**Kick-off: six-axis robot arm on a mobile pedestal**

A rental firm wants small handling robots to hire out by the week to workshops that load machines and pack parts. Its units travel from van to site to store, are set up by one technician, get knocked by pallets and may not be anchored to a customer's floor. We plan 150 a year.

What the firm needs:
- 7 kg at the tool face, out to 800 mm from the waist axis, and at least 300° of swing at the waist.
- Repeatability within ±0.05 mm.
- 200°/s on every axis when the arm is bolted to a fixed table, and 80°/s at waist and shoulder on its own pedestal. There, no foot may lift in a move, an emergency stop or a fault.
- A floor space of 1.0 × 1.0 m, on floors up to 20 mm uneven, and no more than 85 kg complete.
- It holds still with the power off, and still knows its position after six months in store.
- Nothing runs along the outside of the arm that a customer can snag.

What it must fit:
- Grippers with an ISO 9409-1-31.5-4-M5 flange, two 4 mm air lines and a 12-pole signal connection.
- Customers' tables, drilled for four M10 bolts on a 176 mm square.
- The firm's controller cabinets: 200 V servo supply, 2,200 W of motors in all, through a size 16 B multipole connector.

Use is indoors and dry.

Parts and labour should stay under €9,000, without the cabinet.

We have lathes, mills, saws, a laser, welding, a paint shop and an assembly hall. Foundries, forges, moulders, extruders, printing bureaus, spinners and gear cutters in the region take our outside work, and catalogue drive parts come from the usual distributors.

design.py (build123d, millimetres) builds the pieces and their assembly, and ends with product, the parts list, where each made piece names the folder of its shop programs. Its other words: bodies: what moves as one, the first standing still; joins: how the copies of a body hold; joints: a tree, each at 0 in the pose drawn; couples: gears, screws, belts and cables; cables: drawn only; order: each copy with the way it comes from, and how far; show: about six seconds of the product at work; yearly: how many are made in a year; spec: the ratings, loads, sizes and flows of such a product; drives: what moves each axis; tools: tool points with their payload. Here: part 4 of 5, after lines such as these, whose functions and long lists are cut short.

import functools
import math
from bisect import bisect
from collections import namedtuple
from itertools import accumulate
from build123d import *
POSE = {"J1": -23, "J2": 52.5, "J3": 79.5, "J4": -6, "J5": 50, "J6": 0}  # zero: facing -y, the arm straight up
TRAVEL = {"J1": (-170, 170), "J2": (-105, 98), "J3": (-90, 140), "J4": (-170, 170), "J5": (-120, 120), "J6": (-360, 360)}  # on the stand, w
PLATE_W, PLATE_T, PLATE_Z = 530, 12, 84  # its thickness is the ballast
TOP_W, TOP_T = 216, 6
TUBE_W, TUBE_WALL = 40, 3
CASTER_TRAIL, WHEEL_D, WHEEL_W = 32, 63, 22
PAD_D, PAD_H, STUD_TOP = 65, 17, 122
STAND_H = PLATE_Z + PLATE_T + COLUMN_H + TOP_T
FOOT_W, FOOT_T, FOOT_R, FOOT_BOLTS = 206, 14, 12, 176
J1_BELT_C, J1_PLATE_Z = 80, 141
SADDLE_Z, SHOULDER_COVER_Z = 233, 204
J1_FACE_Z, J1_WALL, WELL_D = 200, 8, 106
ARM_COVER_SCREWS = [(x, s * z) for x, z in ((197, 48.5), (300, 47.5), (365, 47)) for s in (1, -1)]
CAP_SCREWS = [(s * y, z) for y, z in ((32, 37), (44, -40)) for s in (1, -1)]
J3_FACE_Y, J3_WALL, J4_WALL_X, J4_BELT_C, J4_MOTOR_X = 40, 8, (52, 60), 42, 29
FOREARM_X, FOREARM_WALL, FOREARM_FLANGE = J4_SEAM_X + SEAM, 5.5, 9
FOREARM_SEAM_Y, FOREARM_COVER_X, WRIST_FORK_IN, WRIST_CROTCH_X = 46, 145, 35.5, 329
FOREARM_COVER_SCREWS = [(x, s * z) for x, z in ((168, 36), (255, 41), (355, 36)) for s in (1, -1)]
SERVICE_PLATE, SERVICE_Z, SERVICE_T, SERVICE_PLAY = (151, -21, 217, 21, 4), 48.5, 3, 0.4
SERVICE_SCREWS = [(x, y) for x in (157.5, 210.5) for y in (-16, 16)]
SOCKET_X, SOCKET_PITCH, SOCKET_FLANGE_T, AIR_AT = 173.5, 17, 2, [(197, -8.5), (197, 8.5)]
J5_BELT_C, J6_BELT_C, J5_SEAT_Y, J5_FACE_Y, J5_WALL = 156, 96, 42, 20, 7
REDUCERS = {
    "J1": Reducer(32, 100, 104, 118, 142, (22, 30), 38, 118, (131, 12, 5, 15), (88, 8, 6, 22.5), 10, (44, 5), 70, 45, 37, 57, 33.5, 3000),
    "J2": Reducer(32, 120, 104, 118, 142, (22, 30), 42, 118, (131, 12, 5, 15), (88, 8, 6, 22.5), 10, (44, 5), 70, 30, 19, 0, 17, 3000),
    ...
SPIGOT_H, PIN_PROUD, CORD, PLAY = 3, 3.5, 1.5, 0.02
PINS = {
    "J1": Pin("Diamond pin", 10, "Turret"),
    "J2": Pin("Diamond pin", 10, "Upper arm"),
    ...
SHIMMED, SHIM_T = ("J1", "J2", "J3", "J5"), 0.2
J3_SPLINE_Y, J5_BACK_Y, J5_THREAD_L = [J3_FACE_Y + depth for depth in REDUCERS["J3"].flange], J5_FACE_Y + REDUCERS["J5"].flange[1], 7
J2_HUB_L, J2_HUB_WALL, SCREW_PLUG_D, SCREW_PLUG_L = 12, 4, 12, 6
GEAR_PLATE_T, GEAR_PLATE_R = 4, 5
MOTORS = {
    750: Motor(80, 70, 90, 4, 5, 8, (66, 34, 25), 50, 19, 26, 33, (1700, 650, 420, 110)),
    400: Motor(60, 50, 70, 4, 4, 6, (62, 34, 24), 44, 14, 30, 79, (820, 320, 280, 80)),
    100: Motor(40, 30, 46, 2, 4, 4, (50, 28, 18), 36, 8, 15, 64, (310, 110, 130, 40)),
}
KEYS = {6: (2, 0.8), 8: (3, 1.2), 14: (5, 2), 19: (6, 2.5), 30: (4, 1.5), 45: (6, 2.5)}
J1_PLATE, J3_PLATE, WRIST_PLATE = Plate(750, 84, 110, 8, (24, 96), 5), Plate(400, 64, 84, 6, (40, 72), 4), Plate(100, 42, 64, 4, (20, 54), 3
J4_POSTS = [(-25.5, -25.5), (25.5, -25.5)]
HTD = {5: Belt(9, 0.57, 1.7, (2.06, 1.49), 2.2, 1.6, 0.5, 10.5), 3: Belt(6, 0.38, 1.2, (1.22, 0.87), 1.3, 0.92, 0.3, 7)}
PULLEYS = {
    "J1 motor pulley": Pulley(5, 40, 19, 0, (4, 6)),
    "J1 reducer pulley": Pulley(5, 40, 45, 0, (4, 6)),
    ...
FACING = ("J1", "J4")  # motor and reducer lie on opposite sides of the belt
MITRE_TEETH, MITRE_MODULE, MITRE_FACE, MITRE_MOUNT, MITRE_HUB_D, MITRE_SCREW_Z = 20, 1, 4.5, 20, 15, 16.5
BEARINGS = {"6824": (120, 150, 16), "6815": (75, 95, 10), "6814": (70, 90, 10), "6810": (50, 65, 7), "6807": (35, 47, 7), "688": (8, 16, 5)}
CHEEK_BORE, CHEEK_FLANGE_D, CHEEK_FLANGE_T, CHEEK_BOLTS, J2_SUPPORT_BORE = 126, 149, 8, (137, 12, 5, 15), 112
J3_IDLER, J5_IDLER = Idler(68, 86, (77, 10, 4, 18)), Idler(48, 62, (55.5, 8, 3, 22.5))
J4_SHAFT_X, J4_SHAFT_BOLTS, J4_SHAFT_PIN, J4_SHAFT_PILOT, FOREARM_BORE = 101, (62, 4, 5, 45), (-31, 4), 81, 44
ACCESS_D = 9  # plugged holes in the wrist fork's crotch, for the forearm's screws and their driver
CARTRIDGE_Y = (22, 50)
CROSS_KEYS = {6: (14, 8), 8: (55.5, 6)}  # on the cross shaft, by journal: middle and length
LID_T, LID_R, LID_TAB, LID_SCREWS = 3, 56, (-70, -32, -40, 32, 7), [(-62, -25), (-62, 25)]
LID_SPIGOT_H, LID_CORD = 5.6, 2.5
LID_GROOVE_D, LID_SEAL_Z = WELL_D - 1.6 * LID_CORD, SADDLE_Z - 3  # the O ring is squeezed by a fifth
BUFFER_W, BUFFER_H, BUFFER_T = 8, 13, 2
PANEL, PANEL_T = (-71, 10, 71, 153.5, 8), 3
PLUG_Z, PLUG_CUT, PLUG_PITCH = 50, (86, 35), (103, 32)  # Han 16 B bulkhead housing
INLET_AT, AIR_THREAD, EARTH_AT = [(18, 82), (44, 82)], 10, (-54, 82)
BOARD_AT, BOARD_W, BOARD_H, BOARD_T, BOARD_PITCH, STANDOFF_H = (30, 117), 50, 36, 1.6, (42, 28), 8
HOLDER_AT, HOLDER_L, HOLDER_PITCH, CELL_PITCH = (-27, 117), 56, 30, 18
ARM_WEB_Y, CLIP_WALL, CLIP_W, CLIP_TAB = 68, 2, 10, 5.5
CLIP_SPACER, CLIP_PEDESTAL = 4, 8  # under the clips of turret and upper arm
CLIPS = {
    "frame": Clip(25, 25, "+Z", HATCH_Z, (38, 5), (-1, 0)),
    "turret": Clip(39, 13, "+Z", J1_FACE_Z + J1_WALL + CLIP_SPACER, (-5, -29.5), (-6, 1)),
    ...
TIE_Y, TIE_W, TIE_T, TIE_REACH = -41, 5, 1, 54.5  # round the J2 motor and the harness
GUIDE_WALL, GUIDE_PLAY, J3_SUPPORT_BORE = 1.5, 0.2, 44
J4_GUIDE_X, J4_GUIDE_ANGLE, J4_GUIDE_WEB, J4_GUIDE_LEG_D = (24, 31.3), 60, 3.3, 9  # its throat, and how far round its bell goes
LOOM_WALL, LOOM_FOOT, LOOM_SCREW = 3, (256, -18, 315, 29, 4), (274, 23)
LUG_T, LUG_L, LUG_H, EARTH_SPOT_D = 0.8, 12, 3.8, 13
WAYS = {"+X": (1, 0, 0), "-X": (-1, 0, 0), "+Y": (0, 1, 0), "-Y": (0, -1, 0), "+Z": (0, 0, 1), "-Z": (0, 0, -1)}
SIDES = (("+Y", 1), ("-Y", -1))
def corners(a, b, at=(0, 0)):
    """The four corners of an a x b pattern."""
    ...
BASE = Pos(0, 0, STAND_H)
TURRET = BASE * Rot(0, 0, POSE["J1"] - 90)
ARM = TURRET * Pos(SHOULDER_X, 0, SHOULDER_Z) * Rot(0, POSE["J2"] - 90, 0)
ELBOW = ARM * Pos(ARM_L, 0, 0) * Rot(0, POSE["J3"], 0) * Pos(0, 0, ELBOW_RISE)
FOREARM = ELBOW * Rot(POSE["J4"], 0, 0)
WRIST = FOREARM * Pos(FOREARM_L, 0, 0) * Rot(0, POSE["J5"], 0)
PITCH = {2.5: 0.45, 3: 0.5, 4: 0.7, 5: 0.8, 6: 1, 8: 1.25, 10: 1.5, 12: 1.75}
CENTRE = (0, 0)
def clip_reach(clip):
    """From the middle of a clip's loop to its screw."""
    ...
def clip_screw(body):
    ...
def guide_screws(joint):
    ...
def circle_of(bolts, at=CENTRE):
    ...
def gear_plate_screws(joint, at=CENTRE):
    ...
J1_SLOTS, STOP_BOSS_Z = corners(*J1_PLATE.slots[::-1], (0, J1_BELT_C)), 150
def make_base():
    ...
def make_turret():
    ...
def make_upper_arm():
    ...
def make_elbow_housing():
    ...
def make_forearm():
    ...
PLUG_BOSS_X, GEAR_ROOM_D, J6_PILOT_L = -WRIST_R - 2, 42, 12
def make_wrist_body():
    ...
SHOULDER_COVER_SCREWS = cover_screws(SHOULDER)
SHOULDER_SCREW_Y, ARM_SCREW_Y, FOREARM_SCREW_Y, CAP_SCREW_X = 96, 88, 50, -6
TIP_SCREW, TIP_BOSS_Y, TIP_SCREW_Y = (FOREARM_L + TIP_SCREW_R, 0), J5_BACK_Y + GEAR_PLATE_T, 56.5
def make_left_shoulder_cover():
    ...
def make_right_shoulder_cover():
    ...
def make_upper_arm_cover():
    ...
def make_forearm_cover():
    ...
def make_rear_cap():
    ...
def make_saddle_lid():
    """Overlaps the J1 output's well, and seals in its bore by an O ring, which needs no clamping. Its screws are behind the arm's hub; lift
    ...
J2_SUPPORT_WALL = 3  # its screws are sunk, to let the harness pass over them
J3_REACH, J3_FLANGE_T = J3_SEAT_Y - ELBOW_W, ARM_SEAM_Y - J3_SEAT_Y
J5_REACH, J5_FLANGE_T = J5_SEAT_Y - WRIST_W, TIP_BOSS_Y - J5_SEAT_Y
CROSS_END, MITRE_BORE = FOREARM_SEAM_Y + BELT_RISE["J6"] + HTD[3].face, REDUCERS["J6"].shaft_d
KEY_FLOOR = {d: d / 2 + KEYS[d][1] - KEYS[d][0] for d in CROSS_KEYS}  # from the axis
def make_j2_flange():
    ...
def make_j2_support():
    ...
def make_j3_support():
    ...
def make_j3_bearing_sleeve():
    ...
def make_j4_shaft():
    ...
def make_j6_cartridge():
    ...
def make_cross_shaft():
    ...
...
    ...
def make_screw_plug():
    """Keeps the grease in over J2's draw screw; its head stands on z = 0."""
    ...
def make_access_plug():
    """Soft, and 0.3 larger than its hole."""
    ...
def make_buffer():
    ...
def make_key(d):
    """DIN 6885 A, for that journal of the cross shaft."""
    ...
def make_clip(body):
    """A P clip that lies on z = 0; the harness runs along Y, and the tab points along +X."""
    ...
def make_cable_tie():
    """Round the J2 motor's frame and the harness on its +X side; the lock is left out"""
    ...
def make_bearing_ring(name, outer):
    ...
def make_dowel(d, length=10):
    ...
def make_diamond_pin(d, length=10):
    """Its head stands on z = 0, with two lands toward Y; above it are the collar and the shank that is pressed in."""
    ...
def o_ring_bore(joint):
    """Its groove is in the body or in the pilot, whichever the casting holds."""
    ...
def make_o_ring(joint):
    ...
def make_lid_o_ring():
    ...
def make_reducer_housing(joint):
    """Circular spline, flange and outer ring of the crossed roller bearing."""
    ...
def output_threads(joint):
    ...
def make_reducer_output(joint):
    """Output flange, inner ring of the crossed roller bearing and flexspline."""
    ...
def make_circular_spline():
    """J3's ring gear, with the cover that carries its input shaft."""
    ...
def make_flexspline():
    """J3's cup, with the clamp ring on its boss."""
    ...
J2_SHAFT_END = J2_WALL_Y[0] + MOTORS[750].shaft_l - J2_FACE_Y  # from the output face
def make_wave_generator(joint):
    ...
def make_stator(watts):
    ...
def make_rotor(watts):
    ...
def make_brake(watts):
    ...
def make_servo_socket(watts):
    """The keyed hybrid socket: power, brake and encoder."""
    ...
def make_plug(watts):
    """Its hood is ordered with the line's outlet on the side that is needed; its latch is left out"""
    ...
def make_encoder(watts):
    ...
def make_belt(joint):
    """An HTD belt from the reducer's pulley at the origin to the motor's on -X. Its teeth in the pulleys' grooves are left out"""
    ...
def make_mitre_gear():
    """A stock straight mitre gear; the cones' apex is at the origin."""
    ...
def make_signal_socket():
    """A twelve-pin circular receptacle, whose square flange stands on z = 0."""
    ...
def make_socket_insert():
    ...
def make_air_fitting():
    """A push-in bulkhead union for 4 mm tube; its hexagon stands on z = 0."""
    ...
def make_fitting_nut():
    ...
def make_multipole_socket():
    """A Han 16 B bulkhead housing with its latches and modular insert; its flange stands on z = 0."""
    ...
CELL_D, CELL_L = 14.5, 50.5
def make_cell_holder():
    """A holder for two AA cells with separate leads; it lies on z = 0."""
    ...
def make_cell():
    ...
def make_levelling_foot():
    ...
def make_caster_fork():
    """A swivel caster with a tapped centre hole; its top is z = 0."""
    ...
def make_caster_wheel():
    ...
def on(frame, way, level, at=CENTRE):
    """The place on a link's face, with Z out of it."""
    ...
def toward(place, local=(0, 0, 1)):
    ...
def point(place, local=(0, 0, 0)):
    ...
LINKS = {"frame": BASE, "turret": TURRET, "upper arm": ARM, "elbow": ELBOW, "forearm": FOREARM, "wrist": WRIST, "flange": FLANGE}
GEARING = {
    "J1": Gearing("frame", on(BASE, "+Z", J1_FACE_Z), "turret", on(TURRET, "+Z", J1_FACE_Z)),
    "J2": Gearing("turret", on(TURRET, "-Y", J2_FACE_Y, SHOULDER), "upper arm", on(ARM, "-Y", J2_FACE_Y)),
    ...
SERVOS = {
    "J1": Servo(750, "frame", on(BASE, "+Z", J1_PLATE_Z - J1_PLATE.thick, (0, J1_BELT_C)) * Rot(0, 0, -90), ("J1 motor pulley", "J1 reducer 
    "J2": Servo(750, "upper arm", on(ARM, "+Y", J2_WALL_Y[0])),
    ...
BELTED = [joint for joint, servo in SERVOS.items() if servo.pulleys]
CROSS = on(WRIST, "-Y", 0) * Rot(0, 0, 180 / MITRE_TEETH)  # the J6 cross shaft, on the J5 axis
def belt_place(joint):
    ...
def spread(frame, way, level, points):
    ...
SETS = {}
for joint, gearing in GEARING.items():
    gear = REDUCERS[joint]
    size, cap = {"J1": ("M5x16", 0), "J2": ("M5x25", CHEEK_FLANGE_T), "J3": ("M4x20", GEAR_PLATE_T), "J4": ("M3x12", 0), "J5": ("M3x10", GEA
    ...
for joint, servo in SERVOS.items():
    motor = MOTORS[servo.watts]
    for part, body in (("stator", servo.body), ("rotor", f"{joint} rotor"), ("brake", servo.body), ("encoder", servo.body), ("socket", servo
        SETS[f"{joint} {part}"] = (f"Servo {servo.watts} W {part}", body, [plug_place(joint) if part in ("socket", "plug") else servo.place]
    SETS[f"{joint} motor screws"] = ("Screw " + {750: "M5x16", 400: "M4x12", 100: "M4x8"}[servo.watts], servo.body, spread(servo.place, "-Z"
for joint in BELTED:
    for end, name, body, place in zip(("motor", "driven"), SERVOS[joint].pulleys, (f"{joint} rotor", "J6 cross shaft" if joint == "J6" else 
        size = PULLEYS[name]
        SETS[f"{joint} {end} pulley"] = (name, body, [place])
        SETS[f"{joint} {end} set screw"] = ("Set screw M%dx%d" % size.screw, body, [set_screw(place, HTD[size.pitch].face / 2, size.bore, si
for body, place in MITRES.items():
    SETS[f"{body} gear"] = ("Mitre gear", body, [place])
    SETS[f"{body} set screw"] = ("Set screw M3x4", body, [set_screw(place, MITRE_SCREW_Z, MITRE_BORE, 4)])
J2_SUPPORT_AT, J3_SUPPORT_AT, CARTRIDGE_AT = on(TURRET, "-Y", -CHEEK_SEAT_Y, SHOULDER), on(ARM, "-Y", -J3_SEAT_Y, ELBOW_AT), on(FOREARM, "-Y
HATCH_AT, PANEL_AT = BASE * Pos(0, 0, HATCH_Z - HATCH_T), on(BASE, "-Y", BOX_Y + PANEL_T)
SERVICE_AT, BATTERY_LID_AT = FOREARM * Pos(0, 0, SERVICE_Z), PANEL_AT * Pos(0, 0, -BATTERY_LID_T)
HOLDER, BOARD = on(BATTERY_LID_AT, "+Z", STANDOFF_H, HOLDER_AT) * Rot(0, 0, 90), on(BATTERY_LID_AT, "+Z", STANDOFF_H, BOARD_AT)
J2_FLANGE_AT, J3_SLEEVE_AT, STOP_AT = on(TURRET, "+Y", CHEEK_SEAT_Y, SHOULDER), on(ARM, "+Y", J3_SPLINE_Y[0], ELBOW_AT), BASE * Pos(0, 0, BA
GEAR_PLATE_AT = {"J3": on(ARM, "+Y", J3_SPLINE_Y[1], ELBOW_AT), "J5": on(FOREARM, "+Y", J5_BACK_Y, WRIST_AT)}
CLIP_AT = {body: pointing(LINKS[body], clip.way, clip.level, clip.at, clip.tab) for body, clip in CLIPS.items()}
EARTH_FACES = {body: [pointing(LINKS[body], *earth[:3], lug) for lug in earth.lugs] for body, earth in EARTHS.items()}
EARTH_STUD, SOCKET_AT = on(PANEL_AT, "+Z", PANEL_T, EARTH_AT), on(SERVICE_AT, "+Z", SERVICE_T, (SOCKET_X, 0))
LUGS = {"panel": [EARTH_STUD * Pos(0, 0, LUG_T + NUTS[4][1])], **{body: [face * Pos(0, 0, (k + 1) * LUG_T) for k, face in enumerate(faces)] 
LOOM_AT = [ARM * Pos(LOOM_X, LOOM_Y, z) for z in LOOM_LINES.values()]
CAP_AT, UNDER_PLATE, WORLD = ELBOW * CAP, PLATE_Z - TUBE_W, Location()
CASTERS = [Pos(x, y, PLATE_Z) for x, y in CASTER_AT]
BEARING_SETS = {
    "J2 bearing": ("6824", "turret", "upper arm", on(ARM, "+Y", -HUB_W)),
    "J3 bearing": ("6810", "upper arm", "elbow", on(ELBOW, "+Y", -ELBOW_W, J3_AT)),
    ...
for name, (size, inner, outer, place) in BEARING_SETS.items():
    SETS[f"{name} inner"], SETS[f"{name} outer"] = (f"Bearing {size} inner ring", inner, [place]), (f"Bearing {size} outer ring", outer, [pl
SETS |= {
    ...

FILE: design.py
    "earth nut": ("Nut M4", "frame", [EARTH_STUD * Pos(0, 0, LUG_T)]),
    "earth lug": ("Ring lug", "frame", LUGS["panel"]),
    "earth lug nut": ("Nut M4", "frame", [LUGS["panel"][0] * Pos(0, 0, LUG_T)]),
    "battery lid screws": ("Screw M3x6", "frame", spread(BATTERY_LID_AT, "-Z", 0, BATTERY_LID_SCREWS)),
    "standoffs": ("Standoff", "frame", spread(BATTERY_LID_AT, "+Z", 0, BOARD_SCREWS + HOLDER_SCREWS)),
    "board screws": ("Screw M3x6", "frame", spread(BATTERY_LID_AT, "+Z", STANDOFF_H + BOARD_T, BOARD_SCREWS)),
    "holder screws": ("Screw M3x6", "frame", spread(BATTERY_LID_AT, "+Z", STANDOFF_H + 2, HOLDER_SCREWS)),
    "air inlets": ("Air fitting", "frame", spread(PANEL_AT, "-Z", 0, INLET_AT)),
    "air inlet nuts": ("Fitting nut", "frame", spread(PANEL_AT, "+Z", PANEL_T, INLET_AT)),
    "lid screws": ("Button screw M3x8", "turret", spread(TURRET, "+Z", SADDLE_Z + LID_T, LID_SCREWS)),
    "turret clip spacer": ("Clip spacer", "turret", spread(TURRET, "+Z", J1_FACE_Z + J1_WALL, [clip_screw("turret")])),
    "J2 guide screws": ("Button screw M3x8", "turret", spread(J2_SUPPORT_AT, "+Z", CHEEK_FLANGE_T + GUIDE_WALL, guide_screws("J2"))),
    "J3 guide screws": ("Button screw M3x8", "upper arm", spread(J3_SUPPORT_AT, "+Z", J3_FLANGE_T + GUIDE_WALL, guide_screws("J3"))),
    "J4 guide screws": ("Screw M4x30", "elbow", spread(ELBOW, "-X", J4_GUIDE_X[1] - J4_GUIDE_WEB, guide_screws("J4"))),
    "loom holder screw": ("Screw M4x8", "upper arm", spread(ARM, "-Y", -ARM_WEB_Y - 2, [LOOM_SCREW])),
    "loom sockets": ("Loom socket", "upper arm", LOOM_AT),
    "loom plugs": ("Loom plug", "upper arm", LOOM_AT),
    "J2 draw screw": ("Screw M5x12", "J2 rotor", spread(GEARING["J2"].output, "-Z", -J2_SHAFT_END - J2_HUB_WALL, [CENTRE])),
    "J2 support screws": ("Screw M5x12", "turret", spread(J2_SUPPORT_AT, "+Z", J2_SUPPORT_WALL, circle_of(CHEEK_BOLTS))),
    "J3 support screws": ("Screw M4x16", "upper arm", spread(J3_SUPPORT_AT, "+Z", J3_FLANGE_T, circle_of(J3_IDLER.bolts))),
    "J3 gear plate screws": ("Screw M5x12", "upper arm", spread(GEAR_PLATE_AT["J3"], "+Z", GEAR_PLATE_T, gear_plate_screws("J3"))),
    "J5 gear plate screws": ("Screw M4x10", "forearm", spread(GEAR_PLATE_AT["J5"], "+Z", GEAR_PLATE_T, gear_plate_screws("J5"))),
    "cap screws": ("Screw M3x12", "elbow", spread(CAP_AT, "-X", CAP_SCREW_X, CAP_SCREWS)),
    "forearm screws": ("Screw M5x20", "forearm", spread(FOREARM, "+X", J4_SHAFT_X + FOREARM_FLANGE, circle_of(J4_SHAFT_BOLTS))),
    "forearm dowel": (f"Dowel {J4_SHAFT_PIN[1]}x10", "forearm", spread(FOREARM, "+X", J4_SHAFT_X + PIN_PROUD - 10, [(J4_SHAFT_PIN[0], 0)])),
    "access plugs": ("Access plug", "forearm", spread(FOREARM, "+X", WRIST_CROTCH_X - 0.2, circle_of(J4_SHAFT_BOLTS))),
    "cartridge screws": ("Screw M3x14", "forearm", spread(CARTRIDGE_AT, "+Z", J5_FLANGE_T, circle_of(J5_IDLER.bolts))),
    "service screws": ("Button screw M3x10", "forearm", spread(SERVICE_AT, "+Z", SERVICE_T, SERVICE_SCREWS)),
    "socket screws": ("Screw M2.5x6", "forearm", spread(SERVICE_AT, "+Z", SERVICE_T + SOCKET_FLANGE_T, SOCKET_SCREWS)),
    "air outlets": ("Air fitting", "forearm", spread(SERVICE_AT, "+Z", SERVICE_T, AIR_AT)),
    "air outlet nuts": ("Fitting nut", "forearm", spread(SERVICE_AT, "-Z", 0, AIR_AT)),
    "grease plug": ("Set screw M5x8", "wrist", spread(WRIST, "-X", PLUG_BOSS_X + 0.5, [CENTRE])),
}
for joint in ("J5", "J6"):
    SETS[f"{joint} plate"] = ("Wrist motor plate", "forearm", [SERVOS[joint].place])
for d, (middle, length) in CROSS_KEYS.items():
    SETS[f"key {d}"] = (f"Key {KEYS[d][0]}x{length}", "J6 cross shaft", [on(CROSS, "+X", KEY_FLOOR[d], (0, middle))])
for body, clip in CLIPS.items():
    SETS[f"{body} clip"] = (f"Harness clip {clip.width}", body, [CLIP_AT[body]])
    SETS.setdefault(f"{body} clip screw", ("Screw " + {"turret": "M4x12", "upper arm": "M4x16"}.get(body, "M4x8"), body, [CLIP_AT[body] * Pos(clip_reach(clip), 0, CLIP_WALL)]))
for body, faces in EARTH_FACES.items():
    SETS[f"{body} earth washer"], SETS[f"{body} earth lugs"] = ("Toothed washer", body, faces[:1]), ("Ring lug", body, LUGS[body])
    SETS[f"{body} earth screw"] = ("Screw M4x8", body, [LUGS[body][-1] * Pos(0, 0, LUG_T)])
# Screws on washers, in the motor plates' slots
for name, size, body, places in (
    ("J1 plate", "M5x20", "frame", spread(BASE, "-Z", J1_PLATE_Z - J1_PLATE.thick, J1_SLOTS)),
    ("J3 plate", "M4x12", "upper arm", spread(SERVOS["J3"].place, "+Z", J3_PLATE.thick, corners(*J3_PLATE.slots))),
    ("J4 plate", "M4x30", "elbow", spread(ELBOW, "-X", J4_MOTOR_X, J4_POSTS)),
    *((f"{joint} plate", "M3x10", "forearm", spread(SERVOS[joint].place, "+Z", WRIST_PLATE.thick, corners(*WRIST_PLATE.slots))) for joint in ("J5", "J6")),
):
    d = round(thread_of(size)[0])
    SETS[f"{name} washers"], SETS[f"{name} screws"] = (f"Washer M{d}", body, places), (f"Screw {size}", body, [place * Pos(0, 0, WASHERS[d][2]) for place in places])
for way, s in SIDES:
    SETS[f"{way} shoulder cover screws"] = ("Screw M3x10", "turret", spread(TURRET, way, s * SHOULDER_SCREW_Y, SHOULDER_COVER_SCREWS))
    SETS[f"{way} arm cover"] = ("Upper arm cover", "upper arm", [ARM * Rot(90 - 90 * s, 0, 0)])
    SETS[f"{way} arm cover screws"] = ("Screw M3x16", "upper arm", spread(ARM, way, s * ARM_SCREW_Y, ARM_COVER_SCREWS))
    SETS[f"{way} forearm cover"] = ("Forearm cover", "forearm", [FOREARM * Rot(90 - 90 * s, 0, 0)])
    SETS[f"{way} forearm cover screws"] = ("Screw M3x10", "forearm", spread(FOREARM, way, s * FOREARM_SCREW_Y, FOREARM_COVER_SCREWS) + [on(FOREARM, way, s * TIP_SCREW_Y, TIP_SCREW)])


def copies(piece, shape):
    """All copies of a piece that comes in sets."""
    return [place * shape for name, _, places in SETS.values() if name == piece for place in places]


def screws(size, standard="ISO4762"):
    kind = {"ISO4762": "Screw", "ISO7380": "Button screw", "ISO4026": "Set screw", "ISO4017": "Bolt"}[standard]
    return copies(f"{kind} {size}", make_screw(standard, size))


def names(*sets):
    """The names of those sets' copies."""
    found, count = {}, {}
    for key, (piece, _, places) in SETS.items():
        found[key] = [f"{piece}-{count.get(piece, 0) + k + 1}" for k in range(len(places))]
        count[piece] = count.get(piece, 0) + len(places)
    return [name for key in sets for name in found[key]]


if __name__ == "__main__":
    corner_leg, foot, fork, wheel, cell = make_corner_outrigger(), make_levelling_foot(), make_caster_fork(), make_caster_wheel(), make_cell()
    assembly = Compound(children=[
        Pos(0, 0, PLATE_Z) * make_floor_plate(),  # Floor plate-1
        Pos(0, 0, PLATE_Z + PLATE_T) * make_column(),  # Column-1
        Pos(0, 0, STAND_H - TOP_T) * make_top_plate(),  # Top plate-1
        *[Pos(0, 0, PLATE_Z - TUBE_W / 2) * Rot(0, 0, 45 + 90 * k) * corner_leg for k in range(4)],  # Corner outrigger
        *copies("Crush sleeve", make_crush_sleeve()),  # Crush sleeve
        *[Pos(*at) * foot for at in STUDS],  # Levelling foot
        *[place * fork for place in CASTERS],  # Caster fork
        *[place * wheel for place in CASTERS],  # Caster wheel
        BASE * make_base(),  # Base-1
        TURRET * make_turret(),  # Turret-1
        ARM * make_upper_arm(),  # Upper arm-1
        ELBOW * make_elbow_housing(),  # Elbow housing-1
        FOREARM * make_forearm(),  # Forearm-1
        WRIST * make_wrist_body(),  # Wrist body-1
        GEARING["J6"].output * make_tool_flange(),  # Tool flange-1
        TURRET * make_left_shoulder_cover(),  # Left shoulder cover-1
        TURRET * make_right_shoulder_cover(),  # Right shoulder cover-1
        TURRET * make_saddle_lid(),  # Saddle lid-1
        TURRET * Pos(0, 0, LID_SEAL_Z) * make_lid_o_ring(),  # Lid O ring-1
        *copies("Upper arm cover", make_upper_arm_cover()),  # Upper arm cover
        CAP_AT * make_rear_cap(),  # Rear cap-1
        *copies("Forearm cover", make_forearm_cover()),  # Forearm cover
        STOP_AT * make_stop_block(),  # Stop block-1
        *copies("Stop buffer", make_buffer()),  # Stop buffer
        HATCH_AT * make_hatch(),  # Hatch-1
        PANEL_AT * make_connector_panel(),  # Connector panel-1
        on(PANEL_AT, "-Z", 0, (0, PLUG_Z)) * make_multipole_socket(),  # Multipole socket-1
        BATTERY_LID_AT * make_battery_lid(),  # Battery lid-1
        BOARD * make_battery_board(),  # Battery board-1
        HOLDER * make_cell_holder(),  # Cell holder-1
        *[on(HOLDER, "+Y", -CELL_L / 2, (s * CELL_PITCH / 2, 9)) * cell for s in (-1, 1)],  # Backup cell
        *copies("Standoff", make_sleeve(3, 4.2, STANDOFF_H)),  # Standoff
        *copies("Harness clip 16", make_clip("forearm")),  # Harness clip 16
        *copies("Harness clip 20", make_clip("elbow")),  # Harness clip 20
        *copies("Harness clip 25", make_clip("frame")),  # Harness clip 25
        *copies("Harness clip 39", make_clip("turret")),  # Harness clip 39
        *copies("Clip spacer", make_sleeve(WASHERS[4][0], 8, CLIP_SPACER)),  # Clip spacer
        on(ARM, "+Y", TIE_Y) * make_cable_tie(),  # Cable tie-1
        J2_SUPPORT_AT * make_j2_guide(),  # J2 guide-1
        J3_SUPPORT_AT * make_j3_guide(),  # J3 guide-1
        ELBOW * make_j4_guide(),  # J4 guide-1
        ARM * make_loom_holder(),  # Loom holder-1
        *copies("Loom socket", make_loom_socket()),  # Loom socket
        *copies("Loom plug", make_loom_plug()),  # Loom plug
        *copies("Ring lug", make_ring_lug()),  # Ring lug
        *copies("Toothed washer", make_toothed_washer()),  # Toothed washer
        *copies("Access plug", make_access_plug()),  # Access plug
        SERVICE_AT * make_service_plate(),  # Service plate-1
        SOCKET_AT * make_signal_socket(),  # Signal socket-1
        SOCKET_AT * make_socket_insert(),  # Socket insert-1
        *copies("Air fitting", make_air_fitting()),  # Air fitting
        *copies("Fitting nut", make_fitting_nut()),  # Fitting nut
        J2_FLANGE_AT * make_j2_flange(),  # J2 flange-1
        on(GEARING["J2"].housing, "-Z", -REDUCERS["J2"].length) * make_screw_plug(),  # Screw plug-1
        J2_SUPPORT_AT * make_j2_support(),  # J2 support-1
        J3_SUPPORT_AT * make_j3_support(),  # J3 support-1
        J3_SLEEVE_AT * make_j3_bearing_sleeve(),  # J3 bearing sleeve-1
        GEAR_PLATE_AT["J3"] * make_j3_gear_plate(),  # J3 gear plate-1

        GEAR_PLATE_AT["J5"] * make_j5_gear_plate(),  # J5 gear plate-1
        GEARING["J4"].output * make_j4_shaft(),  # J4 shaft-1
        CARTRIDGE_AT * make_j6_cartridge(),  # J6 cartridge-1
        CROSS * make_cross_shaft(),  # Cross shaft-1
        GEARING["J1"].output * make_j1_tube(),  # J1 tube-1
        GEARING["J4"].output * make_j4_tube(),  # J4 tube-1
        SERVOS["J1"].place * make_j1_motor_plate(),  # J1 motor plate-1
        SERVOS["J3"].place * make_j3_motor_plate(),  # J3 motor plate-1
        SERVOS["J4"].place * make_j4_motor_bracket(),  # J4 motor bracket-1
        *copies("Wrist motor plate", make_wrist_motor_plate()),  # Wrist motor plate
        *copies("J1 motor pulley", make_j1_motor_pulley()),  # J1 motor pulley
        *copies("J1 reducer pulley", make_j1_reducer_pulley()),  # J1 reducer pulley
        *copies("J3 pulley", make_j3_pulley()),  # J3 pulley
        *copies("J4 reducer pulley", make_j4_reducer_pulley()),  # J4 reducer pulley
        *copies("Wrist pulley", make_wrist_pulley()),  # Wrist pulley
        *copies("Mitre gear", make_mitre_gear()),  # Mitre gear
        *copies("Key 2x8", make_key(6)),  # Key 2x8
        *copies("Key 3x6", make_key(8)),  # Key 3x6
        GEARING["J1"].housing * make_reducer_housing("J1"),  # J1 reducer housing-1
        GEARING["J1"].output * make_reducer_output("J1"),  # J1 reducer output-1
        GEARING["J1"].housing * make_wave_generator("J1"),  # J1 wave generator-1
        GEARING["J1"].housing * Pos(0, 0, -REDUCERS["J1"].seal) * make_o_ring("J1"),  # J1 O ring-1
        GEARING["J1"].output * make_friction_shim("J1"),  # J1 friction shim-1
        GEARING["J2"].housing * make_reducer_housing("J2"),  # J2 reducer housing-1
        GEARING["J2"].output * make_reducer_output("J2"),  # J2 reducer output-1
        GEARING["J2"].output * make_wave_generator("J2"),  # J2 wave generator-1
        GEARING["J2"].housing * Pos(0, 0, -REDUCERS["J2"].seal) * make_o_ring("J2"),  # J2 O ring-1
        GEARING["J2"].output * make_friction_shim("J2"),  # J2 friction shim-1
        GEARING["J3"].housing * make_circular_spline(),  # J3 reducer housing-1
        GEARING["J3"].output * make_flexspline(),  # J3 reducer output-1
        GEARING["J3"].housing * make_wave_generator("J3"),  # J3 wave generator-1
        GEARING["J3"].output * make_friction_shim("J3"),  # J3 friction shim-1
        GEARING["J4"].housing * make_reducer_housing("J4"),  # J4 reducer housing-1
        GEARING["J4"].output * make_reducer_output("J4"),  # J4 reducer output-1
        GEARING["J4"].housing * make_wave_generator("J4"),  # J4 wave generator-1
        GEARING["J4"].housing * Pos(0, 0, -REDUCERS["J4"].seal) * make_o_ring("J4"),  # J4 O ring-1
        GEARING["J5"].housing * make_reducer_housing("J5"),  # J5 reducer housing-1
        GEARING["J5"].output * make_reducer_output("J5"),  # J5 reducer output-1
        GEARING["J5"].housing * make_wave_generator("J5"),  # J5 wave generator-1
        GEARING["J5"].housing * Pos(0, 0, -REDUCERS["J5"].seal) * make_o_ring("J5"),  # J5 O ring-1
        GEARING["J5"].output * make_friction_shim("J5"),  # J5 friction shim-1
        GEARING["J6"].housing * make_reducer_housing("J6"),  # J6 reducer housing-1
        GEARING["J6"].output * make_reducer_output("J6"),  # J6 reducer output-1
        GEARING["J6"].housing * make_wave_generator("J6"),  # J6 wave generator-1
        GEARING["J6"].housing * Pos(0, 0, -REDUCERS["J6"].seal) * make_o_ring("J6"),  # J6 O ring-1
        belt_place("J1") * make_belt("J1"),  # J1 belt-1
        belt_place("J3") * make_belt("J3"),  # J3 belt-1
        belt_place("J4") * make_belt("J4"),  # J4 belt-1
        belt_place("J5") * make_belt("J5"),  # J5 belt-1
        belt_place("J6") * make_belt("J6"),  # J6 belt-1
        *copies("Bearing 688 inner ring", make_bearing_ring("688", False)),  # Bearing 688 inner ring
        *copies("Bearing 688 outer ring", make_bearing_ring("688", True)),  # Bearing 688 outer ring
        *copies("Bearing 6807 inner ring", make_bearing_ring("6807", False)),  # Bearing 6807 inner ring
        *copies("Bearing 6807 outer ring", make_bearing_ring("6807", True)),  # Bearing 6807 outer ring
        *copies("Bearing 6810 inner ring", make_bearing_ring("6810", False)),  # Bearing 6810 inner ring
        *copies("Bearing 6810 outer ring", make_bearing_ring("6810", True)),  # Bearing 6810 outer ring
        *copies("Bearing 6814 inner ring", make_bearing_ring("6814", False)),  # Bearing 6814 inner ring
        *copies("Bearing 6814 outer ring", make_bearing_ring("6814", True)),  # Bearing 6814 outer ring
        *copies("Bearing 6815 inner ring", make_bearing_ring("6815", False)),  # Bearing 6815 inner ring
        *copies("Bearing 6815 outer ring", make_bearing_ring("6815", True)),  # Bearing 6815 outer ring
        *copies("Bearing 6824 inner ring", make_bearing_ring("6824", False)),  # Bearing 6824 inner ring
        *copies("Bearing 6824 outer ring", make_bearing_ring("6824", True)),  # Bearing 6824 outer ring
        *screws("M10x25", "ISO4017"),  # Bolt M10x25
        *screws("M10x45", "ISO4017"),  # Bolt M10x45
        *screws("M10x65", "ISO4017"),  # Bolt M10x65
        *screws("M3x8", "ISO7380"),  # Button screw M3x8
        *screws("M3x10", "ISO7380"),  # Button screw M3x10
        *screws("M4x8", "ISO7380"),  # Button screw M4x8
        *copies("Diamond pin 3x10", make_diamond_pin(3)),  # Diamond pin 3x10
        *copies("Diamond pin 5x10", make_diamond_pin(5)),  # Diamond pin 5x10
        *copies("Dowel 3x10", make_dowel(3)),  # Dowel 3x10
        *copies("Dowel 4x10", make_dowel(4)),  # Dowel 4x10
        *copies("Dowel 5x8", make_dowel(5, 8)),  # Dowel 5x8
        *copies("Nut M4", make_nut(4)),  # Nut M4
        *copies("Nut M10", make_nut(10)),  # Nut M10
        *screws("M2.5x6"),  # Screw M2.5x6
        *screws("M3x6"),  # Screw M3x6
        *screws("M3x10"),  # Screw M3x10
        *screws("M3x12"),  # Screw M3x12
        *screws("M3x14"),  # Screw M3x14
        *screws("M3x16"),  # Screw M3x16
        *screws("M4x8"),  # Screw M4x8
        *screws("M4x10"),  # Screw M4x10
        *screws("M4x12"),  # Screw M4x12
        *screws("M4x16"),  # Screw M4x16
        *screws("M4x20"),  # Screw M4x20
        *screws("M4x30"),  # Screw M4x30
        *screws("M5x12"),  # Screw M5x12
        *screws("M5x16"),  # Screw M5x16
        *screws("M5x20"),  # Screw M5x20
        *screws("M5x25"),  # Screw M5x25
        *screws("M6x16"),  # Screw M6x16
        *screws("M8x25"),  # Screw M8x25
        *copies("Servo 100 W brake", make_brake(100)),  # Servo 100 W brake
        *copies("Servo 100 W encoder", make_encoder(100)),  # Servo 100 W encoder
        *copies("Servo 100 W plug", make_plug(100)),  # Servo 100 W plug
        *copies("Servo 100 W rotor", make_rotor(100)),  # Servo 100 W rotor
        *copies("Servo 100 W socket", make_servo_socket(100)),  # Servo 100 W socket
        *copies("Servo 100 W stator", make_stator(100)),  # Servo 100 W stator
        *copies("Servo 400 W brake", make_brake(400)),  # Servo 400 W brake
        *copies("Servo 400 W encoder", make_encoder(400)),  # Servo 400 W encoder
        *copies("Servo 400 W plug", make_plug(400)),  # Servo 400 W plug
        *copies("Servo 400 W rotor", make_rotor(400)),  # Servo 400 W rotor
        *copies("Servo 400 W socket", make_servo_socket(400)),  # Servo 400 W socket
        *copies("Servo 400 W stator", make_stator(400)),  # Servo 400 W stator
        *copies("Servo 750 W brake", make_brake(750)),  # Servo 750 W brake
        *copies("Servo 750 W encoder", make_encoder(750)),  # Servo 750 W encoder
        *copies("Servo 750 W plug", make_plug(750)),  # Servo 750 W plug
        *copies("Servo 750 W rotor", make_rotor(750)),  # Servo 750 W rotor
        *copies("Servo 750 W socket", make_servo_socket(750)),  # Servo 750 W socket
        *copies("Servo 750 W stator", make_stator(750)),  # Servo 750 W stator
        *screws("M3x4", "ISO4026"),  # Set screw M3x4
        *screws("M3x6", "ISO4026"),  # Set screw M3x6
        *screws("M4x6", "ISO4026"),  # Set screw M4x6
        *screws("M5x8", "ISO4026"),  # Set screw M5x8
        *copies("Washer M3", make_washer(3)),  # Washer M3
        *copies("Washer M4", make_washer(4)),  # Washer M4
        *copies("Washer M5", make_washer(5)),  # Washer M5
        *copies("Washer M10", make_washer(10)),  # Washer M10
    ])


# ---------------------------------------------------------------- the product
YELLOW, BLACK, BRIGHT = "#f7c600 paint", "black paint", "zinc steel"
CASTING, BAR, NYLON, STEEL = "aluminium A356", "aluminium 6061-T6", "PA12", "mild steel S235"
MADE = {
    **dict.fromkeys(("Base", "Turret", "Upper arm", "Elbow housing", "Forearm", "Wrist body"), (CASTING, YELLOW)),
    **dict.fromkeys(("Left shoulder cover", "Right shoulder cover", "Saddle lid", "Rear cap"), (NYLON, YELLOW)),
    **dict.fromkeys(("Upper arm cover", "Forearm cover"), ("ABS", YELLOW)),
    **dict.fromkeys(("Floor plate", "Column", "Top plate", "Corner outrigger"), (STEEL, BLACK)),
    **dict.fromkeys(("J2 flange", "J2 support", "J3 support", "J4 shaft", "J6 cartridge", "J1 motor plate", "J3 motor plate", "J4 motor bracket", "Wrist motor plate", *PULLEYS, "J3 gear plate", "J5 gear plate"), (BAR, "aluminium")),
    **dict.fromkeys(("J4 tube", "J1 tube"), ("acetal (POM)", "white plastic")),
    "Hatch": ("steel DC01", BRIGHT),
    "Connector panel": ("steel DC01", BLACK),
    "Service plate": (BAR, YELLOW),
    "Stop block": ("structural steel S355", "blackened steel"),
    "J3 bearing sleeve": ("steel C45", "blackened steel"),
    "Cross shaft": ("steel C45", "blackened steel"),
    "Tool flange": ("steel C45", "blackened steel"),
    "Battery board": ("FR4", "green plastic"),
    "Battery lid": ("steel DC01", BLACK),
    "Crush sleeve": (STEEL, BRIGHT),
    **dict.fromkeys(("J2 guide", "J3 guide", "J4 guide", "Loom holder"), (NYLON, "white plastic")),
}
pieces = {name: {"folder": name.lower().replace(" ", "_"), "material": material, "finish": finish} for name, (material, finish) in MADE.items()}


def thread(d, start, end, male=False, pitch=None):
    return {"male": male, "d": d, "pitch": pitch or PITCH[d], "from": list(start), "to": list(end)}


def bought(name, what, finish="steel", grams=None, **more):
    pieces[name] = {"bought": what, "finish": finish, **({"grams": grams} if grams else {}), **more}


STANDARDS = {"Screw": "ISO4762", "Button screw": "ISO7380", "Set screw": "ISO4026", "Bolt": "ISO4017", "Nut": "ISO4032", "Washer": "ISO7089", "Dowel": "ISO2338"}
for piece, _, _ in SETS.values():
    kind, _, size = piece.rpartition(" ")
    if kind in STANDARDS:
        bought(piece, f"{STANDARDS[kind]} {size}", YELLOW if piece in (SETS["service screws"][0], SETS["socket screws"][0]) else BRIGHT)
for joint, gear in REDUCERS.items():
    kind = "gear set with its input bearing" if joint == "J3" else "unit with crossed roller bearing and lip seal"
    what = f"strain wave reducer {kind}, size {gear.size}, {gear.ratio}:1, " + {"J1": "hollow input shaft", "J2": "keyed bore", "J4": "hollow input shaft"}.get(joint, f"{gear.shaft_d} mm input shaft")
    for part, share in zip(("reducer housing", "reducer output", "wave generator"), (0.5, 0.2, 0.3) if joint == "J3" else (0.48, 0.34, 0.18)):
        bought(f"{joint} {part}", what, "steel", share * gear.grams, material="steel")
    if joint != "J3":
        pieces[f"{joint} reducer output"]["threads"] = [thread(gear.out_bolts[2], (*at, 0), (*at, -gear.out_depth)) for at in output_threads(joint)]
        bought(f"{joint} O ring", f"ORING {o_ring_bore(joint):g}x{CORD}", "black rubber", material="rubber NBR")
pieces["J2 reducer housing"]["threads"] = [thread(SCREW_PLUG_D, (0, 0, -REDUCERS["J2"].length), (0, 0, SCREW_PLUG_L - REDUCERS["J2"].length), pitch=1)]
pieces["J5 reducer housing"]["threads"] = [thread(REDUCERS["J5"].bolts[2], (*at, J5_FACE_Y - J5_BACK_Y), (*at, J5_FACE_Y - J5_BACK_Y + J5_THREAD_L)) for at in circle_of(REDUCERS["J5"].bolts)]
SERVO_PARTS = ("stator", "rotor", "brake", "encoder", "socket", "plug")
for watts, motor in MOTORS.items():
    for part, grams, finish in zip(SERVO_PARTS, (*motor.grams, 3, 8), ("black paint", "steel", "dark grey paint", "#b02020 plastic", "black plastic", "black plastic")):
        bought(f"Servo {watts} W {part}", f"AC servo motor 200 V {watts} W, {motor.side} mm flange, with shaft seal, 24 V spring brake and 23 bit multi-turn encoder", finish, grams)
pieces["Servo 750 W rotor"]["threads"] = [thread(5, (0, 0, MOTORS[750].shaft_l), (0, 0, MOTORS[750].shaft_l - 12))]
for size, grams in {"6824": 510, "6815": 145, "6814": 135, "6810": 52, "6807": 29, "688": 0}.items():
    for side in ("inner", "outer"):
        bought(f"Bearing {size} {side} ring", "BEARING 688" if size == "688" else "sealed ball bearing %s-2RS, %d x %d x %d" % (size, *BEARINGS[size]), "steel", grams / 2)
for joint in BELTED:
    size, other = (PULLEYS[name] for name in SERVOS[joint].pulleys)
    length = 2 * SERVOS[joint].centres + size.pitch * (size.teeth + other.teeth) // 2
    bought(f"{joint} belt", f"toothed belt HTD {length}-{size.pitch}M-{HTD[size.pitch].width}", "black rubber", round(length * HTD[size.pitch].width * size.pitch * 8e-4, 1), material="rubber CR")
bought("Mitre gear", f"hardened steel mitre gear, module {MITRE_MODULE}, {MITRE_TEETH} teeth, {MITRE_BORE} mm bore with keyway", "steel", 17, material="steel", threads=[thread(3, (-MITRE_BORE / 2, 0, MITRE_SCREW_Z), (-MITRE_HUB_D / 2, 0, MITRE_SCREW_Z))])
bought("Levelling foot", f"levelling foot {PAD_D} mm, M10 stud", "chrome", 230, material="steel", threads=[thread(10, (0, 0, PAD_H + 8), (0, 0, STUD_TOP), True)])
bought("Caster fork", f"swivel caster {WHEEL_D} mm, M10 centre fixing", BRIGHT, 250, material="steel", threads=[thread(10, (0, 0, 0), (0, 0, -17))])
bought("Caster wheel", f"swivel caster {WHEEL_D} mm, M10 centre fixing", "light grey plastic", 65)
bought("Multipole socket", "Han 16 B bulkhead connector with latches and four modules, 250 V: 8 x 16 A, 17 x 10 A, 50 x 4 A", "grey paint", 330)
bought("Signal socket", "circular connector, 12-pin flange socket, 30 V 2 A", "chrome", 16)
bought("Socket insert", "circular connector, 12-pin flange socket, 30 V 2 A", "#252a36 plastic", 4)
bought("Air fitting", "push-in bulkhead union M10x1 for 4 mm air tube", "nickel", 10, material="brass", threads=[thread(AIR_THREAD, (0, 0, 0), (0, 0, -9), True, 1)])
bought("Fitting nut", "lock nut M10x1", "nickel", 1, material="brass", threads=[thread(AIR_THREAD, (0, 0, 0), (0, 0, 3), False, 1)])
bought("Cell holder", "holder for 2 AA cells with separate leads", "black plastic", 12)
bought("Backup cell", "primary cell ER14505 3.6 V, AA size", "#1d6fc0 plastic", 18)
bought("Screw plug", f"screw plug M{SCREW_PLUG_D}x1 with sealing ring", BRIGHT, 9, material="steel", threads=[thread(SCREW_PLUG_D, (0, 0, 0), (0, 0, -SCREW_PLUG_L), True, 1)])
bought("Access plug", f"flush blanking plug for a {ACCESS_D} mm hole", "#f7c600 plastic", 0.2, material="TPE")
bought("Stop buffer", f"self-adhesive buffer pad {BUFFER_W} x {BUFFER_H} x {BUFFER_T}", "black rubber", 0.3, material="rubber NBR")
bought("Toothed washer", "toothed lock washer DIN 6798 A 4.3", BRIGHT, 0.2, material="steel")
bought("Ring lug", "crimp ring terminal DIN 46234 4-2.5, M4, for one wire of 1.5 to 2.5 mm2", "nickel", 0.7, material="copper")
bought("Clip spacer", f"spacer sleeve {WASHERS[4][0]} x 8 x {CLIP_SPACER}", BRIGHT, 1, material="steel")
bought("Lid O ring", f"ORING {LID_GROOVE_D:g}x{LID_CORD}", "black rubber", material="rubber NBR")
for joint in SHIMMED:
    bought(f"{joint} friction shim", f"diamond-coated steel friction shim, {SHIM_T} mm, for the output of strain wave size {REDUCERS[joint].size}", "nickel", material="steel")
for part in ("socket", "plug"):
    bought(f"Loom {part}", "keyed wire-to-wire connector for a panel, 14 ways at 2 mm, 250 V 3 A", "white plastic", 2, material="PA6")
bought("Cable tie", f"heat-resistant cable tie {TIE_W} x 370", "black plastic", 2, material="PA6")
for clip in CLIPS.values():
    bought(f"Harness clip {clip.width}", f"rubber-lined steel P clip {clip.width} x {clip.height}, M4", "black rubber", 8)
for d, (_, length) in CROSS_KEYS.items():
    bought(f"Key {KEYS[d][0]}x{length}", f"parallel key DIN 6885 A {KEYS[d][0]} x {KEYS[d][0]} x {length}", material="steel")
for joint, pin in PINS.items():
    if pin.kind == "Diamond pin":
        bought(SETS[f"{joint} dowel"][0], f"hardened and ground diamond locating pin, {REDUCERS[joint].pin[1]} mm, {pin.length} long, with a collar and a press-fit shank", material="steel")
bought("Standoff", f"STANDOFF M3x{STANDOFF_H}")

bodies = {
    "frame": [],
    "turret": ["Turret-1", "Left shoulder cover-1", "Right shoulder cover-1", "Saddle lid-1", "Lid O ring-1", "J1 tube-1", "J2 flange-1", "Screw plug-1", "J2 support-1", "J2 guide-1", "J1 friction shim-1"],
    "upper arm": ["Upper arm-1", "J3 motor plate-1", "J3 support-1", "J3 bearing sleeve-1", "J3 gear plate-1", "Cable tie-1", "J3 guide-1", "Loom holder-1", "J2 friction shim-1"],
    "elbow": ["Elbow housing-1", "Rear cap-1", "J4 motor bracket-1", "J4 guide-1", "J3 friction shim-1"],
    "forearm": ["Forearm-1", "J4 shaft-1", "J4 tube-1", "J6 cartridge-1", "J5 gear plate-1", "Service plate-1", "Signal socket-1", "Socket insert-1"],
    "wrist": ["Wrist body-1", "J5 friction shim-1"],
    "flange": ["Tool flange-1"],
    "J6 cross shaft": ["Cross shaft-1"],
}
INPUT = {joint: "J2 rotor" if joint == "J2" else f"{joint} input" for joint in GEARING}
for key, (_, body, _) in SETS.items():
    bodies.setdefault(body, []).extend(names(key))
for joint, gearing in GEARING.items():
    bodies[gearing.fixed] += [f"{joint} reducer housing-1", *[f"{joint} O ring-1"] * (joint != "J3")]
    bodies[gearing.driven] += [f"{joint} reducer output-1"]
    bodies[INPUT[joint]] += [f"{joint} wave generator-1"]
for joint in BELTED:
    bodies[SERVOS[joint].body] += [f"{joint} belt-1"]


def hinge(name, parent, moves, place, local=(0, 0, 1), **more):
    return {"name": name, "type": "hinge", "on": parent, "moves": moves, "at": point(place), "axis": toward(place, local), **more}


chain = list(LINKS)
joints = [hinge(joint, chain[k], chain[k + 1], GEARING[joint].housing, (0, 0, -1 if joint in ("J2", "J3", "J5") else 1), range=[end - POSE[joint] for end in TRAVEL[joint]]) for k, joint in enumerate(POSE)]
joints += [hinge(f"{joint} input", GEARING[joint].fixed, f"{joint} input", GEARING[joint].housing, (0, 0, -1 if joint in ("J3", "J5") else 1)) for joint in BELTED]
joints += [hinge(f"{joint} rotor", servo.body, f"{joint} rotor", servo.place) for joint, servo in SERVOS.items()]
joints += [hinge("J6 cross shaft", "wrist", "J6 cross shaft", CROSS * Pos(0, 0, CARTRIDGE_Y[0]))]
# J2's motor rides on the flexspline, and so makes one turn more
couples = [{"follows": INPUT[joint], "drive": joint, "ratio": -gear.ratio - (joint == "J2"), "between": [f"{joint} wave generator-1", f"{joint} reducer {'housing' if joint == 'J2' else 'output'}-1"], "unit": True} for joint, gear in REDUCERS.items()]
couples += [{"follows": "J6 cross shaft", "drive": "J6 input", "ratio": -1, "between": names("J6 cross shaft gear", "J6 input gear")}]
couples += [{"follows": f"{joint} rotor", "drive": "J6 cross shaft" if joint == "J6" else f"{joint} input", "between": names(f"{joint} motor pulley", f"{joint} driven pulley"), "belt": f"{joint} belt-1"} for joint in BELTED]
# Rated and peak torque in N m, the lesser of the reducer's and of the motor's at 70 %; speed at 4500 rpm of the reducer's input
RATINGS = {"J1": (137, 330), "J2": (137, 350), "J3": (67, 155), "J4": (17.5, 43), "J5": (17.5, 43), "J6": (5.4, 18)}
drives = [{"joint": joint, "by": names(f"{joint} stator", f"{joint} rotor"), "rated": rated, "peak": peak, "speed": round(4500 * 6 / REDUCERS[joint].ratio), "brake": True, **({"with": "J5"} if joint == "J6" else {})} for joint, (rated, peak) in RATINGS.items()]

joins = [["Column-1", "Floor plate-1", "weld"], ["Top plate-1", "Column-1", "weld"]]  # MIG fillet welds, 5 mm throat, all round
joins += [[name, "Battery lid-1", "press"] for name in names("standoffs")] + [[name, "Forearm-1", "press"] for name in names("access plugs")]
joins += [[name, "Stop block-1", "glue"] for name in names("buffers")] + [["Cable tie-1", *names("J2 brake"), "tie"]]
joins += [[*names(f"{joint} dowel"), f"{pin.holder}-1", "press"] for joint, pin in PINS.items()] + [[*names("forearm dowel"), "J4 shaft-1", "press"]]
# The outer rings are pressed in with anaerobic retaining compound of medium strength, which holds them when the aluminium is warm.
# The journals slide in by hand, with the same compound in their play, which cures once they are screwed down
for name, shaft, housing in (("J2 bearing", "J2 support", "Upper arm"), ("J3 bearing", "J3 support", "Elbow housing"), ("J3 gear bearing", "J3 bearing sleeve", "Elbow housing"), ("J4 bearing", "J4 shaft", "Elbow housing"), ("J5 bearing", "J6 cartridge", "Wrist body"), ("inner cross bearing", "Cross shaft", "J6 cartridge"), ("outer cross bearing", "Cross shaft", "J6 cartridge")):
    joins += [[*names(f"{name} inner"), f"{shaft}-1", "glue"], [*names(f"{name} outer"), f"{housing}-1", "press"]]
joins += [[f"Backup cell-{k}", "Cell holder-1", "snap"] for k in (1, 2)] + [[name, "Loom holder-1", "snap"] for name in names("loom sockets")]
# All threads but the earth screws' and the stud nuts' take medium threadlocker, and the threads through the base's deck, the grease plug, J2's motor, J3's spline and J6's cartridge sealant, as do the pilots of J2's motor and of the outputs of J2 and J3; neither is a join


# ---------------------------------------------------------------- order of assembly
def put(what, frame, way, travel=60):
    return {"put": [what] if isinstance(what, str) else what, "from": toward(frame, WAYS[way]), "travel": travel}


def fit(key, travel=60, way="+Z"):
    """A set goes in along its own axis."""
    return put(names(key), SETS[key][2][0], way, travel)


def group(name, steps, frame, way, travel):
    """Built aside, then put in as one."""
    return [{"group": name, "steps": steps}, put(f"@{name}", frame, way, travel)]


def first(*what):
    return {"put": list(what)}


def stretched(name):
    """An O ring, stretched into its groove."""
    return {"put": [name], "in_place": "opened"}


def on_washers(name, travel=60):
    return [fit(f"{name} washers", travel), fit(f"{name} screws", travel)]


def clip_steps(body, travel=60):
    return [fit(f"{body} clip", travel), fit(f"{body} clip screw", travel)]


def earth_steps(body, travel=60):
    lugs = [put(name, place, "+Z", travel) for name, place in zip(names(f"{body} earth lugs"), LUGS[body])]
    return [fit(f"{body} earth washer", travel), *lugs, fit(f"{body} earth screw", travel)]


# The way out of each plug that is mated on the fitted motor, in the link's frame: J1's through the panel's opening, J4's through the rear of the elbow,
# J5's through the hand window, and J6's through the window of the J5 motor, which comes after it. J2 and J3 go in with their plugs on.
PLUG_PATHS = {"J1": ((0, 8, 0), (0, 70, 0)), "J4": ((0, 0, 8), (-70, 0, 0)), "J5": ((-28, 0, 0), (0, -60, 0)), "J6": ((-32, 0, 0), (0, 60, 0))}


def motor_parts(joint):
    return names(*(f"{joint} {part}" for part in SERVO_PARTS if part != "plug" or joint not in PLUG_PATHS))


def plug_steps(joint):
    return [{"put": names(f"{joint} plug"), "path": [toward(LINKS[SERVOS[joint].body], move) for move in PLUG_PATHS[joint]]}] if joint in PLUG_PATHS else []


def motor_steps(joint, plate, way, travel, *before_plug):
    """The belt is hung on the motor's pulley on the bench. It goes in with the motor, on to the open end of the other pulley; then the motor is drawn back in its slots."""
    place, belt = SERVOS[joint].place, f"{joint} belt-1"
    steps = [first(*motor_parts(joint)), put(plate, place, "+Z"), fit(f"{joint} motor screws", 130), put(names(f"{joint} motor pulley"), place, "+Z"), fit(f"{joint} motor set screw")]
    steps.append(put(belt, place, "+Z") if joint in FACING else {"put": [belt], "in_place": "wound"})
    return [*group(f"{joint} motor", steps, place, way, travel), *on_washers(f"{joint} plate", travel), *before_plug, *plug_steps(joint)]


def pulley_steps(joint):
    return [put(names(f"{joint} driven pulley"), GEARING[joint].housing, "-Z"), fit(f"{joint} driven set screw")]


def reducer_steps(joint):
    steps = [first(f"{joint} reducer housing-1", f"{joint} reducer output-1", f"{joint} wave generator-1"), stretched(f"{joint} O ring-1")]
    if joint == "J6":
        return [*steps, fit("J6 input gear", way="-Z"), fit("J6 input set screw")]
    if joint in SHIMMED:
        steps.append(put(f"{joint} friction shim-1", GEARING[joint].output, "+Z"))
    return [*steps, *pulley_steps(joint)] if joint in FACING else steps


def bearing(name, way="-Z", travel=60):
    return put(names(f"{name} inner", f"{name} outer"), BEARING_SETS[name][3], way, travel)


def each(piece, count):
    return [f"{piece}-{k + 1}" for k in range(count)]


stand = [
    first("Floor plate-1"), put("Column-1", WORLD, "+Z"), put("Top plate-1", WORLD, "+Z"),
    put(each("Corner outrigger", 4), WORLD, "-Z", 40), fit("leg bolts", 80), fit("leg sleeves", 60, "-Z"), fit("leg nuts", 30),
    put(each("Caster fork", 4) + each("Caster wheel", 4), WORLD, "-Z", 40), fit("caster bolts"), fit("spare nut", 30),
    *(step for k, (nut, sleeve) in enumerate(zip(names("lower stud nuts"), names("stud sleeves"))) for step in group(f"foot {k + 1}", [first(f"Levelling foot-{k + 1}"), put(nut, WORLD, "+Z", 90), put(sleeve, WORLD, "+Z", 90)], WORLD, "-Z", 90)),
    fit("upper stud nuts"),
]
panel = [
    first("Connector panel-1"), put("Multipole socket-1", PANEL_AT, "-Z"), fit("socket housing screws"), fit("socket housing nuts"),
    fit("earth stud"), fit("earth washer"), fit("earth nut"), fit("earth lug"), fit("earth lug nut"), fit("air inlets"), fit("air inlet nuts"),
]
battery_lid = [first("Battery lid-1"), fit("standoffs", way="-Z"), put(["Battery board-1", "Cell holder-1"], PANEL_AT, "+Z"), fit("board screws"), fit("holder screws"), put(each("Backup cell", 2), PANEL_AT, "+Z")]
base = [
    first("Base-1"),
    *group("J1 reducer", reducer_steps("J1"), BASE, "+Z", 60), fit("J1 housing screws"),
    *motor_steps("J1", "J1 motor plate-1", "-Z", 180), *earth_steps("frame"),
    *group("stop block", [first("Stop block-1"), *(put(name, place, "+Z", 20) for name, place in zip(names("buffers"), SETS["buffers"][2]))], BASE, "+Z", 60), fit("stop screws"),
    *group("panel", panel, BASE, "+Y", 60), fit("panel screws"), *group("battery lid", battery_lid, BASE, "+Y", 60), fit("battery lid screws"),
    put("J1 tube-1", TURRET, "+Z", 90), *group("turret", [first("Turret-1"), fit("J1 dowel", way="-Z")], TURRET, "+Z", 60), fit("J1 output screws", 240), *earth_steps("turret", 240), fit("turret clip spacer", 240), *clip_steps("turret", 240),
    *group("hatch", [first("Hatch-1"), fit("frame clip"), fit("frame clip screw"), fit("frame clip nut")], BASE, "-Z", 60), fit("hatch screws"),
]
service = [first("Service plate-1"), put(["Signal socket-1", "Socket insert-1"], SERVICE_AT, "+Z"), fit("socket screws"), fit("air outlets"), fit("air outlet nuts")]
cartridge = [
    first("J6 cartridge-1"), bearing("inner cross bearing"), bearing("outer cross bearing"), put("Cross shaft-1", CROSS, "-Z"), *(fit(f"key {d}", 40) for d in CROSS_KEYS),
    fit("J6 driven pulley"), fit("J6 driven set screw"), fit("J6 cross shaft gear", way="-Z"), fit("J6 cross shaft set screw"),
]
# Both looms are finished and tested on the bench; cables have no step, simplified. The base's loom comes with the panel, goes up the J1 tube plug by plug,
# and is laid in the clips of turret and hatch before the hatch closes and the base goes on the stand. The J2 support and its guide are slipped over it.
# The forearm's loom goes in at the hand window, and its slim plugs pass back through the J4 tube and the J3 guide to the holder.
# To change the J4 belt these plugs, the air tubes and one earth lug are drawn back into the elbow, and the J4 guide comes off.
# To change the J1 belt the robot is lifted off by the eye, and the multipole socket's insert, with its contacts in it, passes through the belt.
order = [
    *stand,
    *group("base", base, WORLD, "+Z", 60),
    *({"put": [name], "path": [[0, 0, 50], [math.copysign(100, x), 0, 0]]} for key in ("foot washers", "foot bolts") for name, (x, _) in zip(names(key), corners(FOOT_BOLTS, FOOT_BOLTS))),
    *({"put": [nut], "path": [[0, 0, -40], [math.copysign(420, x), 0, 0]]} for nut, (x, _) in zip(names("foot nuts"), corners(FOOT_BOLTS, FOOT_BOLTS))),
    *group("upper arm", [first("Upper arm-1"), fit("J2 dowel", way="-Z"), bearing("J2 bearing")], TURRET, "+Z", 200),
    *group("J2 reducer", reducer_steps("J2"), ARM, "+Y", 100), put("J2 flange-1", ARM, "+Y"), fit("J2 housing screws"), fit("J2 output screws", 170),
    put(motor_parts("J2"), ARM, "-Y", 190), fit("J2 motor screws", 160), fit("J2 draw screw", 80), put("Screw plug-1", ARM, "+Y"), {"put": ["Cable tie-1"], "in_place": "tied"},
    put("J2 support-1", ARM, "-Y", 80), fit("J2 support screws"), put("J2 guide-1", ARM, "-Y", 80), fit("J2 guide screws"),
    *group("elbow housing", [first("Elbow housing-1"), bearing("J3 gear bearing")], ARM, "+X", 180), put("J3 bearing sleeve-1", ARM, "+Y"),
    *group("J3 flexspline", [first("J3 reducer output-1"), fit("J3 dowel"), put("J3 friction shim-1", ARM, "-Y")], ARM, "+Y", 60), fit("J3 output screws", 80),
    put(["J3 reducer housing-1", "J3 wave generator-1"], ARM, "+Y"), put("J3 gear plate-1", ARM, "+Y"), fit("J3 housing screws"), fit("J3 gear plate screws"), *pulley_steps("J3"),
    bearing("J3 bearing"), put("J3 support-1", ARM, "-Y"), fit("J3 support screws"), put("J3 guide-1", ARM, "-Y"), fit("J3 guide screws"),
    *motor_steps("J3", "J3 motor plate-1", "+Z", 150), *earth_steps("upper arm"),
    *group("loom holder", [first("Loom holder-1"), fit("loom sockets", 30, "-X")], ARM, "-Y", 60), fit("loom holder screw"), *clip_steps("upper arm"),
    *group("J4 reducer", reducer_steps("J4"), ELBOW, "+X", 80), fit("J4 housing screws"), *clip_steps("elbow", 110), *earth_steps("elbow", 130),
    *motor_steps("J4", "J4 motor bracket-1", "-Z", 160, {"put": ["J4 guide-1"], "path": [toward(ELBOW, move) for move in ((-25, 0, 0), (0, 0, 5), (-110, 0, 0))]}, fit("J4 guide screws", 130)),

    bearing("J4 bearing"), put("J4 tube-1", ELBOW, "+X", 80), *group("J4 shaft", [first("J4 shaft-1"), fit("J4 dowel", way="-Z"), fit("forearm dowel")], ELBOW, "+X", 60), fit("J4 output screws"),
    put("Forearm-1", FOREARM, "+X"), fit("forearm screws", 340), fit("access plugs", 120), *clip_steps("forearm", 90), *earth_steps("forearm"),
    *group("wrist body", [first("Wrist body-1"), fit("J5 dowel", way="-Z")], FOREARM, "+X", 120),
    *group("J5 reducer", reducer_steps("J5"), FOREARM, "+Y", 60), put("J5 gear plate-1", FOREARM, "+Y"), fit("J5 housing screws"), fit("J5 gear plate screws"), fit("J5 output screws", 90), *pulley_steps("J5"),
    *group("J6 reducer", reducer_steps("J6"), WRIST, "+X", 60), fit("J6 housing screws"), *group("tool flange", [first("Tool flange-1"), fit("J6 dowel", way="-Z")], WRIST, "+X", 60), fit("J6 output screws"),
    bearing("J5 bearing"), *group("cartridge", cartridge, FOREARM, "-Y", 60), fit("cartridge screws"), fit("grease plug", 20),
    *(step for joint in ("J6", "J5") for step in motor_steps(joint, names(f"{joint} plate"), "+Z", 130)),
    {"put": names("loom plugs"), "path": [toward(ARM, move) for move in ((12, 0, 0), (0, -40, 0))]},
    {"group": "saddle lid", "steps": [first("Saddle lid-1"), stretched("Lid O ring-1")]}, {"put": ["@saddle lid"], "path": [toward(TURRET, move) for move in ((0, 0, LID_SPIGOT_H + 1), (-160, 0, 0))]}, fit("lid screws"),
    *group("service plate", service, FOREARM, "+Z", 40), fit("service screws"),
    put("Rear cap-1", CAP_AT, "-X"), fit("cap screws"),
    *(step for (way, _), side in zip(SIDES, ("Left", "Right")) for step in (
        put(f"{side} shoulder cover-1", TURRET, way), fit(f"{way} shoulder cover screws"),
        put(names(f"{way} arm cover"), ARM, way), fit(f"{way} arm cover screws"),
        put(names(f"{way} forearm cover"), FOREARM, way), fit(f"{way} forearm cover screws"),
    )),
]
